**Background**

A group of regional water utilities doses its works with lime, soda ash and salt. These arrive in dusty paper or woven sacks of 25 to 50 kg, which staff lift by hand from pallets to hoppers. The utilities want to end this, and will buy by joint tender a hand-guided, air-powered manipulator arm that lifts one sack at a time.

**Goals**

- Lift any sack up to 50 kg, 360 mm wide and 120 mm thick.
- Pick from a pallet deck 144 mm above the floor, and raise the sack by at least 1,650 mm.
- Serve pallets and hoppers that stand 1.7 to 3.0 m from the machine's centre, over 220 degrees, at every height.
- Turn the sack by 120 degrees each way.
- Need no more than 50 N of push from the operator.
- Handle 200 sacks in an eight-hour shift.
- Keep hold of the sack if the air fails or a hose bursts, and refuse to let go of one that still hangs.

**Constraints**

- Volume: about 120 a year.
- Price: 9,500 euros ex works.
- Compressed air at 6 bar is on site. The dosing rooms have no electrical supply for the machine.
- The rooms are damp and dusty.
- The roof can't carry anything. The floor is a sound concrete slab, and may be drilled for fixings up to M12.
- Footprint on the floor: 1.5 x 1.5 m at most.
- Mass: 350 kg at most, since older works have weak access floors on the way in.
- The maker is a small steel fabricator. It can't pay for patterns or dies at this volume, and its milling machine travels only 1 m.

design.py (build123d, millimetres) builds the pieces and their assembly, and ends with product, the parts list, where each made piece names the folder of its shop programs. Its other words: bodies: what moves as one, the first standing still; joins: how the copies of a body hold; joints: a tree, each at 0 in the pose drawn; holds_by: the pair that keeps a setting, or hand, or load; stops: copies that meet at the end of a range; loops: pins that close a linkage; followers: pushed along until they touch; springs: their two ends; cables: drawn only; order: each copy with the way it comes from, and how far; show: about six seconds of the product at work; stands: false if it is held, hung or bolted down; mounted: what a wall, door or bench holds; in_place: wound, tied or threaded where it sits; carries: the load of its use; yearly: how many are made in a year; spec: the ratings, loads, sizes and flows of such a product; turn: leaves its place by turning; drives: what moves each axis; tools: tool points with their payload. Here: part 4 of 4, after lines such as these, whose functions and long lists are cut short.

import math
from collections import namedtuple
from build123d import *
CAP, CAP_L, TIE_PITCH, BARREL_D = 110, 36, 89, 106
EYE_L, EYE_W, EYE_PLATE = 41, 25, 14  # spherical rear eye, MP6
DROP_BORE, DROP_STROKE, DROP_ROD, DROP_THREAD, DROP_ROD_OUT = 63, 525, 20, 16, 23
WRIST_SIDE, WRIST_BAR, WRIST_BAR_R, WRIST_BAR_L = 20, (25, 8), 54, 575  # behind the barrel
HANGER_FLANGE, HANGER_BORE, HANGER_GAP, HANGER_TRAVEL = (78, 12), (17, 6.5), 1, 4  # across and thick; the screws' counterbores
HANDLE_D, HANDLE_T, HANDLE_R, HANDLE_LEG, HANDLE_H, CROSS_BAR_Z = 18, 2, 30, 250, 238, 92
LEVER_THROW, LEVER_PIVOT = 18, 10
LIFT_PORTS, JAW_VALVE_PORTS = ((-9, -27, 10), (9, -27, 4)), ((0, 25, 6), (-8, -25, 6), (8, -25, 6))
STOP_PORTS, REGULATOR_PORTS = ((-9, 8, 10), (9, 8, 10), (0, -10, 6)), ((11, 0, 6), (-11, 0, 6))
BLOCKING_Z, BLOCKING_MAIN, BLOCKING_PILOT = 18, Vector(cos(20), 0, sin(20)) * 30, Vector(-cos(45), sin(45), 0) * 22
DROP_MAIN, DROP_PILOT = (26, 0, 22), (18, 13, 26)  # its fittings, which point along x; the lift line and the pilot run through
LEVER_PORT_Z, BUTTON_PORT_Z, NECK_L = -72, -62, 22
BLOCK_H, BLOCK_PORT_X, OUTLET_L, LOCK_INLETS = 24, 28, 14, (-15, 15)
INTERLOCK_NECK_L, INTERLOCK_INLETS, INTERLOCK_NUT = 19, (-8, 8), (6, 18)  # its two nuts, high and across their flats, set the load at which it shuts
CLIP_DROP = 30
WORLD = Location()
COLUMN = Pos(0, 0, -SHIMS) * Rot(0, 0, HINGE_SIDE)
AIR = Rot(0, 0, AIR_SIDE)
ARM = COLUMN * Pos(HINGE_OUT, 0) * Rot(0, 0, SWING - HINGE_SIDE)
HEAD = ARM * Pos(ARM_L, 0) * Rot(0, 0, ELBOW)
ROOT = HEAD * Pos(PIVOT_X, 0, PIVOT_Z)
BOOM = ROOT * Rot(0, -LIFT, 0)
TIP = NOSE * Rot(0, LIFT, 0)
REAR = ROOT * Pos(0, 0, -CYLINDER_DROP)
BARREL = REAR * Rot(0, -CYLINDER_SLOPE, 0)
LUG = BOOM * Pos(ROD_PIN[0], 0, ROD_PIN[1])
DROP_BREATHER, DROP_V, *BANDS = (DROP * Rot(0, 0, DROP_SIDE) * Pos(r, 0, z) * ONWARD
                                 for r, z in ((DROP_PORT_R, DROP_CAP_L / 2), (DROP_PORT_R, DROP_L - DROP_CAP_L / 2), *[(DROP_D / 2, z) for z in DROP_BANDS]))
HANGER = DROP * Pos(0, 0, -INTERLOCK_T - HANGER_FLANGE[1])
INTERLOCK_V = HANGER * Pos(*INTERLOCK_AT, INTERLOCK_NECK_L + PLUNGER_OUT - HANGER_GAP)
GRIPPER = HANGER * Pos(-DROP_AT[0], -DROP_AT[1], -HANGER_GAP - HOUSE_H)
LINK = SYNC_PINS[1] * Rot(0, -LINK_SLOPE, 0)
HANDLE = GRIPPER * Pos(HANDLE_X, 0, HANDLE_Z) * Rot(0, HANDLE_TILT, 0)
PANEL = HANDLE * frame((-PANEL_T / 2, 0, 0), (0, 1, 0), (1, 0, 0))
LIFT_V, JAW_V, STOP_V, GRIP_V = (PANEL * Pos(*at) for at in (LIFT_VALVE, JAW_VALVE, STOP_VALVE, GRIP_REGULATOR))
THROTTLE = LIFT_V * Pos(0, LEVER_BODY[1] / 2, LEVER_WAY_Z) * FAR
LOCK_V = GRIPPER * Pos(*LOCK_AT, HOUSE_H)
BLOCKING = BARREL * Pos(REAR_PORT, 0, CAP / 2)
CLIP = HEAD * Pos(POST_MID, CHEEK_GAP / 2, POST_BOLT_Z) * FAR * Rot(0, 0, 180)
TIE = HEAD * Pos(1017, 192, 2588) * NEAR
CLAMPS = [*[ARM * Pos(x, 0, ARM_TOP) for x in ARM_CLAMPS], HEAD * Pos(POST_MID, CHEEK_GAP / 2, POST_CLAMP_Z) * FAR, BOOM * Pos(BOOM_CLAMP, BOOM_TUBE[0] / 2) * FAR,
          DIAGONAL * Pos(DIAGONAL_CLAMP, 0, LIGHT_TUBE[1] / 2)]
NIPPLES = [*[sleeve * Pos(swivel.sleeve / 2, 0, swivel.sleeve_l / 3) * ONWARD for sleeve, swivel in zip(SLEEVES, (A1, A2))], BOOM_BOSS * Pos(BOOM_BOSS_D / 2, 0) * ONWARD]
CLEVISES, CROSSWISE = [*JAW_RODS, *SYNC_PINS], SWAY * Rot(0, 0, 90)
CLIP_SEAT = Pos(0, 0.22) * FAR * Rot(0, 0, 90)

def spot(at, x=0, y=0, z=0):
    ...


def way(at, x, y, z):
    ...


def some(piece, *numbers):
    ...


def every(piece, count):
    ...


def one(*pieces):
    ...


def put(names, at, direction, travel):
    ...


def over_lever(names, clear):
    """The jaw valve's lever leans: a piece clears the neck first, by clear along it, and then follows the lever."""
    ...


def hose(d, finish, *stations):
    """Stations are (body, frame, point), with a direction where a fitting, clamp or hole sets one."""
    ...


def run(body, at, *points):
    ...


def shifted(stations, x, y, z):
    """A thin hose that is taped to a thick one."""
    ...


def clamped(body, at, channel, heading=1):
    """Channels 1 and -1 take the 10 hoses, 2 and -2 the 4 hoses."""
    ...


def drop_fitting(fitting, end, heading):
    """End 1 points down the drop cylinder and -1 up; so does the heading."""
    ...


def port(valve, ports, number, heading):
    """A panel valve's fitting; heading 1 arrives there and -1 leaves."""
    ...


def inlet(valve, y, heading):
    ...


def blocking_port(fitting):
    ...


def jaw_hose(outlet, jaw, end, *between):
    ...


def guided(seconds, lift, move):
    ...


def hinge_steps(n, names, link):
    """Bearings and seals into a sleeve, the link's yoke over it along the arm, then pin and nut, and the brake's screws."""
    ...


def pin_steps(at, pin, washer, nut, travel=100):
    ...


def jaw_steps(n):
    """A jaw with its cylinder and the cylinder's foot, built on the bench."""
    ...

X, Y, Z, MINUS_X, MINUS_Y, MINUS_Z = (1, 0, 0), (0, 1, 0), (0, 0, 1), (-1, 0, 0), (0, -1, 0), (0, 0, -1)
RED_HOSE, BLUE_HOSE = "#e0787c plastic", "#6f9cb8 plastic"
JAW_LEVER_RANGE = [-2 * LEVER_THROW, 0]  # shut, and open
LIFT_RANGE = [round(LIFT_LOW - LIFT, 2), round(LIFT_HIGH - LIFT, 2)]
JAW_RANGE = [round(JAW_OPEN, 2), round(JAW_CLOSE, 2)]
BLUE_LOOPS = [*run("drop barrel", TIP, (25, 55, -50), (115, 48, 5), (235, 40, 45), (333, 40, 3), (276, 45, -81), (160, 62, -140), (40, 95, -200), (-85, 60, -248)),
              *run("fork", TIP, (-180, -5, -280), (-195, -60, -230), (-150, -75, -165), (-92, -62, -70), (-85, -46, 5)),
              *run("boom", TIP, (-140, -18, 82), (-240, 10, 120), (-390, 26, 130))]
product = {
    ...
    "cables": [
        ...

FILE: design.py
        hose(10, BLUE_HOSE, port(LIFT_V, LIFT_PORTS, 0, -1), *run("gripper", HANGER, (97, 63, 79), (0, 59, 134)), clamped("drop barrel", BANDS[0], 1, -1),
             clamped("drop barrel", BANDS[1], 1, -1), drop_fitting(DROP_MAIN, 1, -1)),
        hose(10, BLUE_HOSE, drop_fitting(DROP_MAIN, -1, -1), *BLUE_LOOPS, clamped("boom", CLAMPS[4], -1, -1), ("boom", HEAD, (1255, 145, 2597)),
             ("boom", TIE, (0, 5.5, 0), MINUS_X), ("boom", HEAD, (752, 147, 2600)), clamped("head", CLAMPS[3], -1, -1),
             *run("head", HEAD, (290, 42, 2678), (160, 52, 2625), (114, 35, 2530), (145, 30, 2412), (255, 29, 2311)), ("head", CLIP, (0, -CLIP_DROP, 7), MINUS_X),
             *run("head", HEAD, (424, 52, 2306), (430, 52, 2375), (430, 52, 2458), (457, 52, 2515), (522, 52, 2572), (586, 50, 2598)),
             *run("barrel", HEAD, (640, 45, 2579), (654, 30, 2517), (627, 10, 2438)), blocking_port(BLOCKING_MAIN)),
        hose(4, BLUE_HOSE, port(LIFT_V, LIFT_PORTS, 1, -1), *run("gripper", HANGER, (100, 73, 77), (-10, 68, 129)), clamped("drop barrel", BANDS[0], 2, -1),
             clamped("drop barrel", BANDS[1], 2, -1), drop_fitting(DROP_PILOT, 1, -1)),
        hose(4, BLUE_HOSE, drop_fitting(DROP_PILOT, -1, -1), *shifted(BLUE_LOOPS, 0, 9, 4), clamped("boom", CLAMPS[4], -2, -1), ("boom", HEAD, (1255, 145, 2605)),
             ("boom", TIE, (0, 12.8, 0), MINUS_X), ("boom", HEAD, (752, 147, 2608)), clamped("head", CLAMPS[3], -2, -1),
             *run("head", HEAD, (332, 50, 2666), (338, 52, 2615), (362, 30, 2480), (378, 64, 2370), (440, 76, 2330)), ("barrel", HEAD, (492, 48, 2358)), blocking_port(BLOCKING_PILOT)),
        hose(6, RED_HOSE, port(STOP_V, STOP_PORTS, 2, -1), ("gripper", STOP_V, (36, -20, -102)), port(GRIP_V, REGULATOR_PORTS, 0, 1)),
        hose(6, RED_HOSE, port(GRIP_V, REGULATOR_PORTS, 1, -1), ("gripper", JAW_V, (-18, -18, -118)), port(JAW_V, JAW_VALVE_PORTS, 0, 1)),
        hose(6, RED_HOSE, port(JAW_V, JAW_VALVE_PORTS, 2, -1), inlet(LOCK_V, LOCK_INLETS[1], 1)),
        hose(6, BLUE_HOSE, port(JAW_V, JAW_VALVE_PORTS, 1, -1), *run("gripper", GRIPPER, (204, 38, 238), (145, -18, 226)), inlet(INTERLOCK_V, INTERLOCK_INLETS[0], 1)),
        hose(6, BLUE_HOSE, inlet(INTERLOCK_V, INTERLOCK_INLETS[1], -1), ("gripper", GRIPPER, (155, -10, 202)), inlet(LOCK_V, LOCK_INLETS[0], 1)),
        jaw_hose(2, 0, 0, (62, 79, 126), (0, 77, 145)), jaw_hose(1, 0, 1, (111, 10, 115), (86, -29, 129), (52, 1, 157)), jaw_hose(0, 1, 0, (85, 0, 128), (53, -47, 135)),
        jaw_hose(3, 1, 1, (66, 98, 120), (-30, 96, 118), (-66, 30, 125), (-52, -38, 148)),
    ],
    "order": [
        {"group": "base", "steps": [
            {"put": ["Side rail-1"]}, put([*every("End rail", 2), *every("Column rail", 3)], WORLD, Z, 100), put("Side rail-2", WORLD, X, 60),
            put(every("Grid bar", 4), WORLD, Z, 100), put(every("Foot", 4), WORLD, MINUS_Z, 30), put(every("Foot pad", 4), WORLD, MINUS_Z, 30),
            put(some("Column nut", 1, 2, 3), WORLD, Y, 45), put(some("Column nut", 4, 5, 6, 7, 8), WORLD, MINUS_Y, 45)]},
        {"put": ["@base"]},
        *[put(some("Anchor washer", *numbers), WORLD, inward, 50) for numbers, inward in (((1, 2), Y), ((3, 4), MINUS_Y))],
        {"group": "swing bracket", "steps": [{"put": ["Swing sleeve-1"]}, put(["Column cap-1", *every("Hinge saddle", 2)], COLUMN, MINUS_X, 60)]},
        {"group": "column", "steps": [
            {"put": ["Column plate-1"]}, put("Column tube-1", WORLD, Z, 50), *[put(f"Gusset-{k + 1}", Rot(0, 0, 45 + 90 * k), (1, 0, 1), 60) for k in range(4)],
            put("Filter pad-1", AIR, X, 40), put("@swing bracket", COLUMN, X, 200)]},
        put("@column", WORLD, Z, 60), put(every("Column washer", 8), WORLD, Z, 30), put(every("Column bolt", 8), WORLD, Z, 60),
        put("Grommet-1", AIR, X, 25), put("Grommet-2", WORLD, Z, 25), put("Air service unit-1", AIR, X, 40), put(every("Service unit screw", 2), AIR, X, 100),
        put("Swing collar-1", WORLD, MINUS_Z, 30),
        {"group": "swing yoke", "steps": [
            {"put": ["Arm root-1"]}, put("Arm boss-1", ARM, MINUS_X, 60), put("Arm strut-1", ARM, MINUS_Z, 40), put("Strut cap-1", ARM, MINUS_Z, 20),
            put("Heel tube-1", ARM, MINUS_X, 40), put("Heel boss-1", ARM, MINUS_X, 60), put("Brake lug-1", ARM, Z, 30)]},
        {"group": "elbow end", "steps": [
            {"put": ["Arm end-1"]}, put("Under tube-1", ARM, MINUS_Z, 40), put("Elbow sleeve-1", ARM, X, 60), put("Stop post-1", ARM, Z, 30), put("Brake lug-2", ARM, MINUS_Z, 30)]},
        {"group": "arm", "steps": [  # the brace is its last weld; arm boss, heel boss and elbow sleeve are bored after it
            {"put": ["Arm tube-1"]}, put("@swing yoke", ARM, MINUS_X, 40), put("@elbow end", ARM, MINUS_Z, 180), put("Brace-1", ARM, Y, 60),
            put("Stop buffer-1", ARM, Z, 65), put("Swing pad-1", ARM, MINUS_Y, 20), put("Swing pad-2", ARM, Y, 20)]},
        *hinge_steps(1, "Swing cup, Swing cone, Swing seal, Swing ring, Swing bush, Swing pin, Swing washer", "@arm"),
        {"group": "head", "steps": [
            {"put": ["Post-1"]}, put("Post liner-1", HEAD, Y, 50), put(one("Upper tube", "Lower tube"), HEAD, MINUS_X, 40), put("Head boss-1", HEAD, MINUS_X, 50),
            put("Lower boss-1", HEAD, MINUS_X, 50), put("Diagonal-1", HEAD, Z, 60), put("Post shoe-1", HEAD, MINUS_Z, 20), put("Tube cap-1", HEAD, Z, 20),
            put(one("Boom cheek", "Cylinder cheek"), HEAD, MINUS_Y, 30), put(["Boom cheek-2", "Cylinder cheek-2"], HEAD, Y, 30), put("Elbow collar-1", HEAD, Z, 30)]},
        *hinge_steps(2, "Bearing cup, Bearing cone, Lip seal, Seal ring, Adjusting bush, Elbow pin, Spindle washer", "@head"),
        {"group": "boom", "steps": [
            {"put": ["Boom tube-1"]}, put(one("Rod lug", "Tip cheek"), BOOM, MINUS_Y, 30), put(["Rod lug-2", "Tip cheek-2"], BOOM, Y, 30), put("Boom boss-1", BOOM, Y, 50),
            put("Boom bush-1", BOOM, MINUS_Y, 30), put("Boom bush-2", BOOM, Y, 30), put("Grease nipple-3", NIPPLES[2], Z, 20)]},
        put("@boom", BOOM, X, 80), *pin_steps(ROOT, "Pivot pin-1", "Pivot washer-1", "Pivot nut-1"),
        {"group": "cylinder", "steps": [
            {"put": one("Lift cylinder", "Lift rod")}, put("Rear eye-1", BARREL, MINUS_X, 30), put(every("Rear eye screw", 4), BARREL, MINUS_X, 50),
            put("Rod nut-1", BARREL, X, 50), put("Rod end-1", BARREL, X, 50), put(one("Blocking valve", "Breather"), BARREL, Z, 30)]},
        put("@cylinder", BARREL, MINUS_Z, 120), put(every("Eye washer", 2), HEAD, MINUS_Z, 60), *pin_steps(REAR, "Pivot pin-2", "Pivot washer-2", "Pivot nut-2"),
        put(every("Rod washer", 2), HEAD, MINUS_Z, 60), *pin_steps(LUG, "Rod pin-1", "Pivot washer-3", "Pivot nut-3"),
        {"group": "tip block", "steps": [{"put": ["Tip block-1"]}, put("Tip bush-1", TIP, Y, 30)]},
        put("@tip block", TIP, X, 60), put(some("Rod washer", 3, 4), TIP, X, 60), *pin_steps(TIP, "Rod pin-2", "Pivot washer-4", "Pivot nut-4"),
        {"group": "wrist arm", "steps": [{"put": ["Wrist arm-1"]}, put("Wrist bar-1", TIP, MINUS_Z, 20)]},
        {"group": "wrist stop", "steps": [{"put": ["Wrist stop-1"]}, put("Dowel-1", TIP, Z, 20), put("Wrist buffer-1", TIP, Z, 20)]},
        {"group": "spindle", "steps": [{"put": ["Hanger spindle-1"]}, put("Dowel-2", TIP, Z, 30)]},
        {"group": "interlock", "steps": [
            {"put": one("Load interlock", "Interlock plunger")}, put("Interlock nut-1", TIP, MINUS_Z, 30), put("Interlock plate-1", TIP, MINUS_Z, 30), put("Interlock nut-2", TIP, MINUS_Z, 30)]},
        {"group": "drop", "steps": [
            {"put": one("Drop cylinder", "Drop head", "Drop rod")}, put(one("Drop valve", "Drop breather"), DROP_V, Z, 25), {"put": every("Hose band", 2), "in_place": "tied"},
            put("Wrist guide-1", TIP, Z, 70), put(every("Guide washer", 4), TIP, Z, 20), put(every("Drop screw", 4), TIP, Z, 35),
            put("@wrist stop", TIP, Z, 50), put("@wrist arm", TIP, Z, WRIST_BAR_L + 30), put("Drop clevis-1", TIP, Z, 40), put("Cross pin-1", TIP, MINUS_Y, 50),
            put("@interlock", TIP, MINUS_Z, 60), put("@spindle", TIP, MINUS_Z, 30), put(some("Drop screw", 5, 6, 7, 8), TIP, MINUS_Z, 35)]},
        *[{"group": f"jaw {n}", "steps": jaw_steps(n)} for n in (1, 2)],
        {"group": "jaws", "steps": [
            {"put": ["Floor-1"]}, put("@jaw 2", GRIPPER, Z, 200), put("Jaw link-1", LINK, (1, 0, 0.2), 60), put("@jaw 1", GRIPPER, X, 260),
            put(every("Foot bolt", 4), GRIPPER, MINUS_Z, 30), put(some("Clevis pin", 3, 4), GRIPPER, MINUS_Y, 32), put("Clevis clip-3", GRIPPER, Z, 18),
            put("Clevis clip-4", GRIPPER, Z, 15)]},
        {"group": "handle", "steps": [
            {"put": ["Handle-1"]}, put("Cross bar-1", HANDLE, X, 30) | {"turn": {"at": spot(HANDLE, 0, 0, CROSS_BAR_Z), "axis": way(HANDLE, *X), "angle": 25}},
            put("Valve panel-1", HANDLE, X, 30), put("Handle plate-1", HANDLE, Y, 30), put("Handle plate-2", HANDLE, MINUS_Y, 30),
            put(every("Handle plug", 2), HANDLE, MINUS_X, 25), put(one("Lift valve", "Lift lever"), PANEL, MINUS_Z, 90),
            over_lever(one("Jaw valve", "Jaw valve lever"), -NECK_L - 1), put(one("Stop valve", "Grip regulator"), PANEL, MINUS_Z, 60),
            put(["Small panel ring-1", *every("Large panel ring", 2)], PANEL, Z, 90), over_lever(["Small panel ring-2"], NECK_L - 2), put("Rise throttle-1", THROTTLE, Z, 20)]},
        *[{"group": f"side {n}", "steps": [{"put": [f"Side plate-{n}"]}, put([f"Floor bar-{n}", *some("Handle nut", n, n + 2)], GRIPPER, inward, 20)]} for n, inward in ((1, Y), (2, MINUS_Y))],
        {"group": "gripper", "steps": [
            {"put": ["Hood-1"]}, put("Hanger sleeve-1", GRIPPER, MINUS_Z, 20), put("@side 1", GRIPPER, MINUS_Y, 30), put("@side 2", GRIPPER, Y, 30),
            put("Hanger bush-1", GRIPPER, Z, 25), put("@drop", GRIPPER, Z, 130), put("Hanger spring-1", GRIPPER, MINUS_Z, 110),
            *[put(name, GRIPPER, MINUS_Z, 60) for name in one("Hanger guide", "Hanger washer", "Hanger nut")],
            put("@jaws", GRIPPER, MINUS_Z, 130), put(every("Floor bolt", 4), GRIPPER, MINUS_Z, 30),
            *[step for n in (1, 2) for step in pin_steps(GRIPPER, f"Jaw shaft-{n}", f"Jaw washer-{n}", f"Jaw nut-{n}", 280)],
            put("Jaw lock valve-1", GRIPPER, Z, 30), put(every("Valve screw", 2), GRIPPER, Z, 45), put("@handle", GRIPPER, X, 150),
            *[put(some(piece, n, n + 2), GRIPPER, side, 30) for piece in ("Handle washer", "Handle bolt") for n, side in ((1, MINUS_Y), (2, Y))]]},
        put("@gripper", TIP, MINUS_Z, 60), put("Drop clevis pin-1", TIP, X, 50), put("Large clevis clip-3", CROSSWISE * CLIP_SEAT, MINUS_X, 18),
        *[step for k, at in enumerate(CLAMPS) for step in (put(f"Hose clamp-{k + 1}", at, Z, 25), put(f"Clamp screw-{k + 1}", at, Z, 35))],
        put("Clip bolt-1", HEAD, MINUS_Y, 70), put("Hose clip-1", HEAD, Y, 30), put("Clip nut-1", HEAD, Y, 30), put("Hose tie-1", HEAD, Y, 40), put("Supply plug-1", WORLD, Z, 40),
    ],
    "show": [
        guided(1.2, LIFT_RANGE[0], {"lift lever": -LEVER_THROW}),
        guided(0.9, LIFT_RANGE[0], {"wrist.slide": -DROP_STROKE, "jaw 1": JAW_RANGE[0] + 1}),
        guided(0.6, LIFT_RANGE[0], {"jaw 1": JAW_RANGE[1] - 1, "lift lever": 0, "jaw lever": JAW_LEVER_RANGE[0]}),
        guided(0.2, LIFT_RANGE[0], {"hanger": -HANGER_TRAVEL, "lift lever": LEVER_THROW}),
        guided(0.9, LIFT_RANGE[0], {"wrist.slide": 0}),
        guided(1.4, 10, {}),
        guided(1.6, 10, {"swing": -45, "elbow": 22, "wrist.turn": 90, "lift lever": 0}),
        guided(0.8, -12, {"lift lever": -LEVER_THROW}),
        guided(0.2, -12, {"hanger": 0, "lift lever": 0}),
        guided(0.6, -12, {"jaw 1": 0, "jaw lever": JAW_LEVER_RANGE[1]}),
    ],
    "carries": [{"on": every("Jaw plate", 2), "newtons": 490}],
    "stands": False,  # a loaded arm would tip the base: four socket screws M12 x 35 (up to 50 where there are shims) on the thick washers hold it to drop-in anchors in the floor, with 2.3 kN on one at most
    "mounted": every("Foot pad", 4),
    "spec": {"grams": 300000,
             "loads": [{"in": "Lift cylinder-1", "bar": 6}, {"in": "Drop cylinder-1", "bar": 6}],
             "flows": [{"of": "air", "bar": 6, "in": spot(BLOCKING * Pos(0, 0, BLOCKING_Z), *BLOCKING_MAIN * 0.9), "out": spot(BARREL, EYE_L + CAP_L + 20), "bore": 6}]},
}
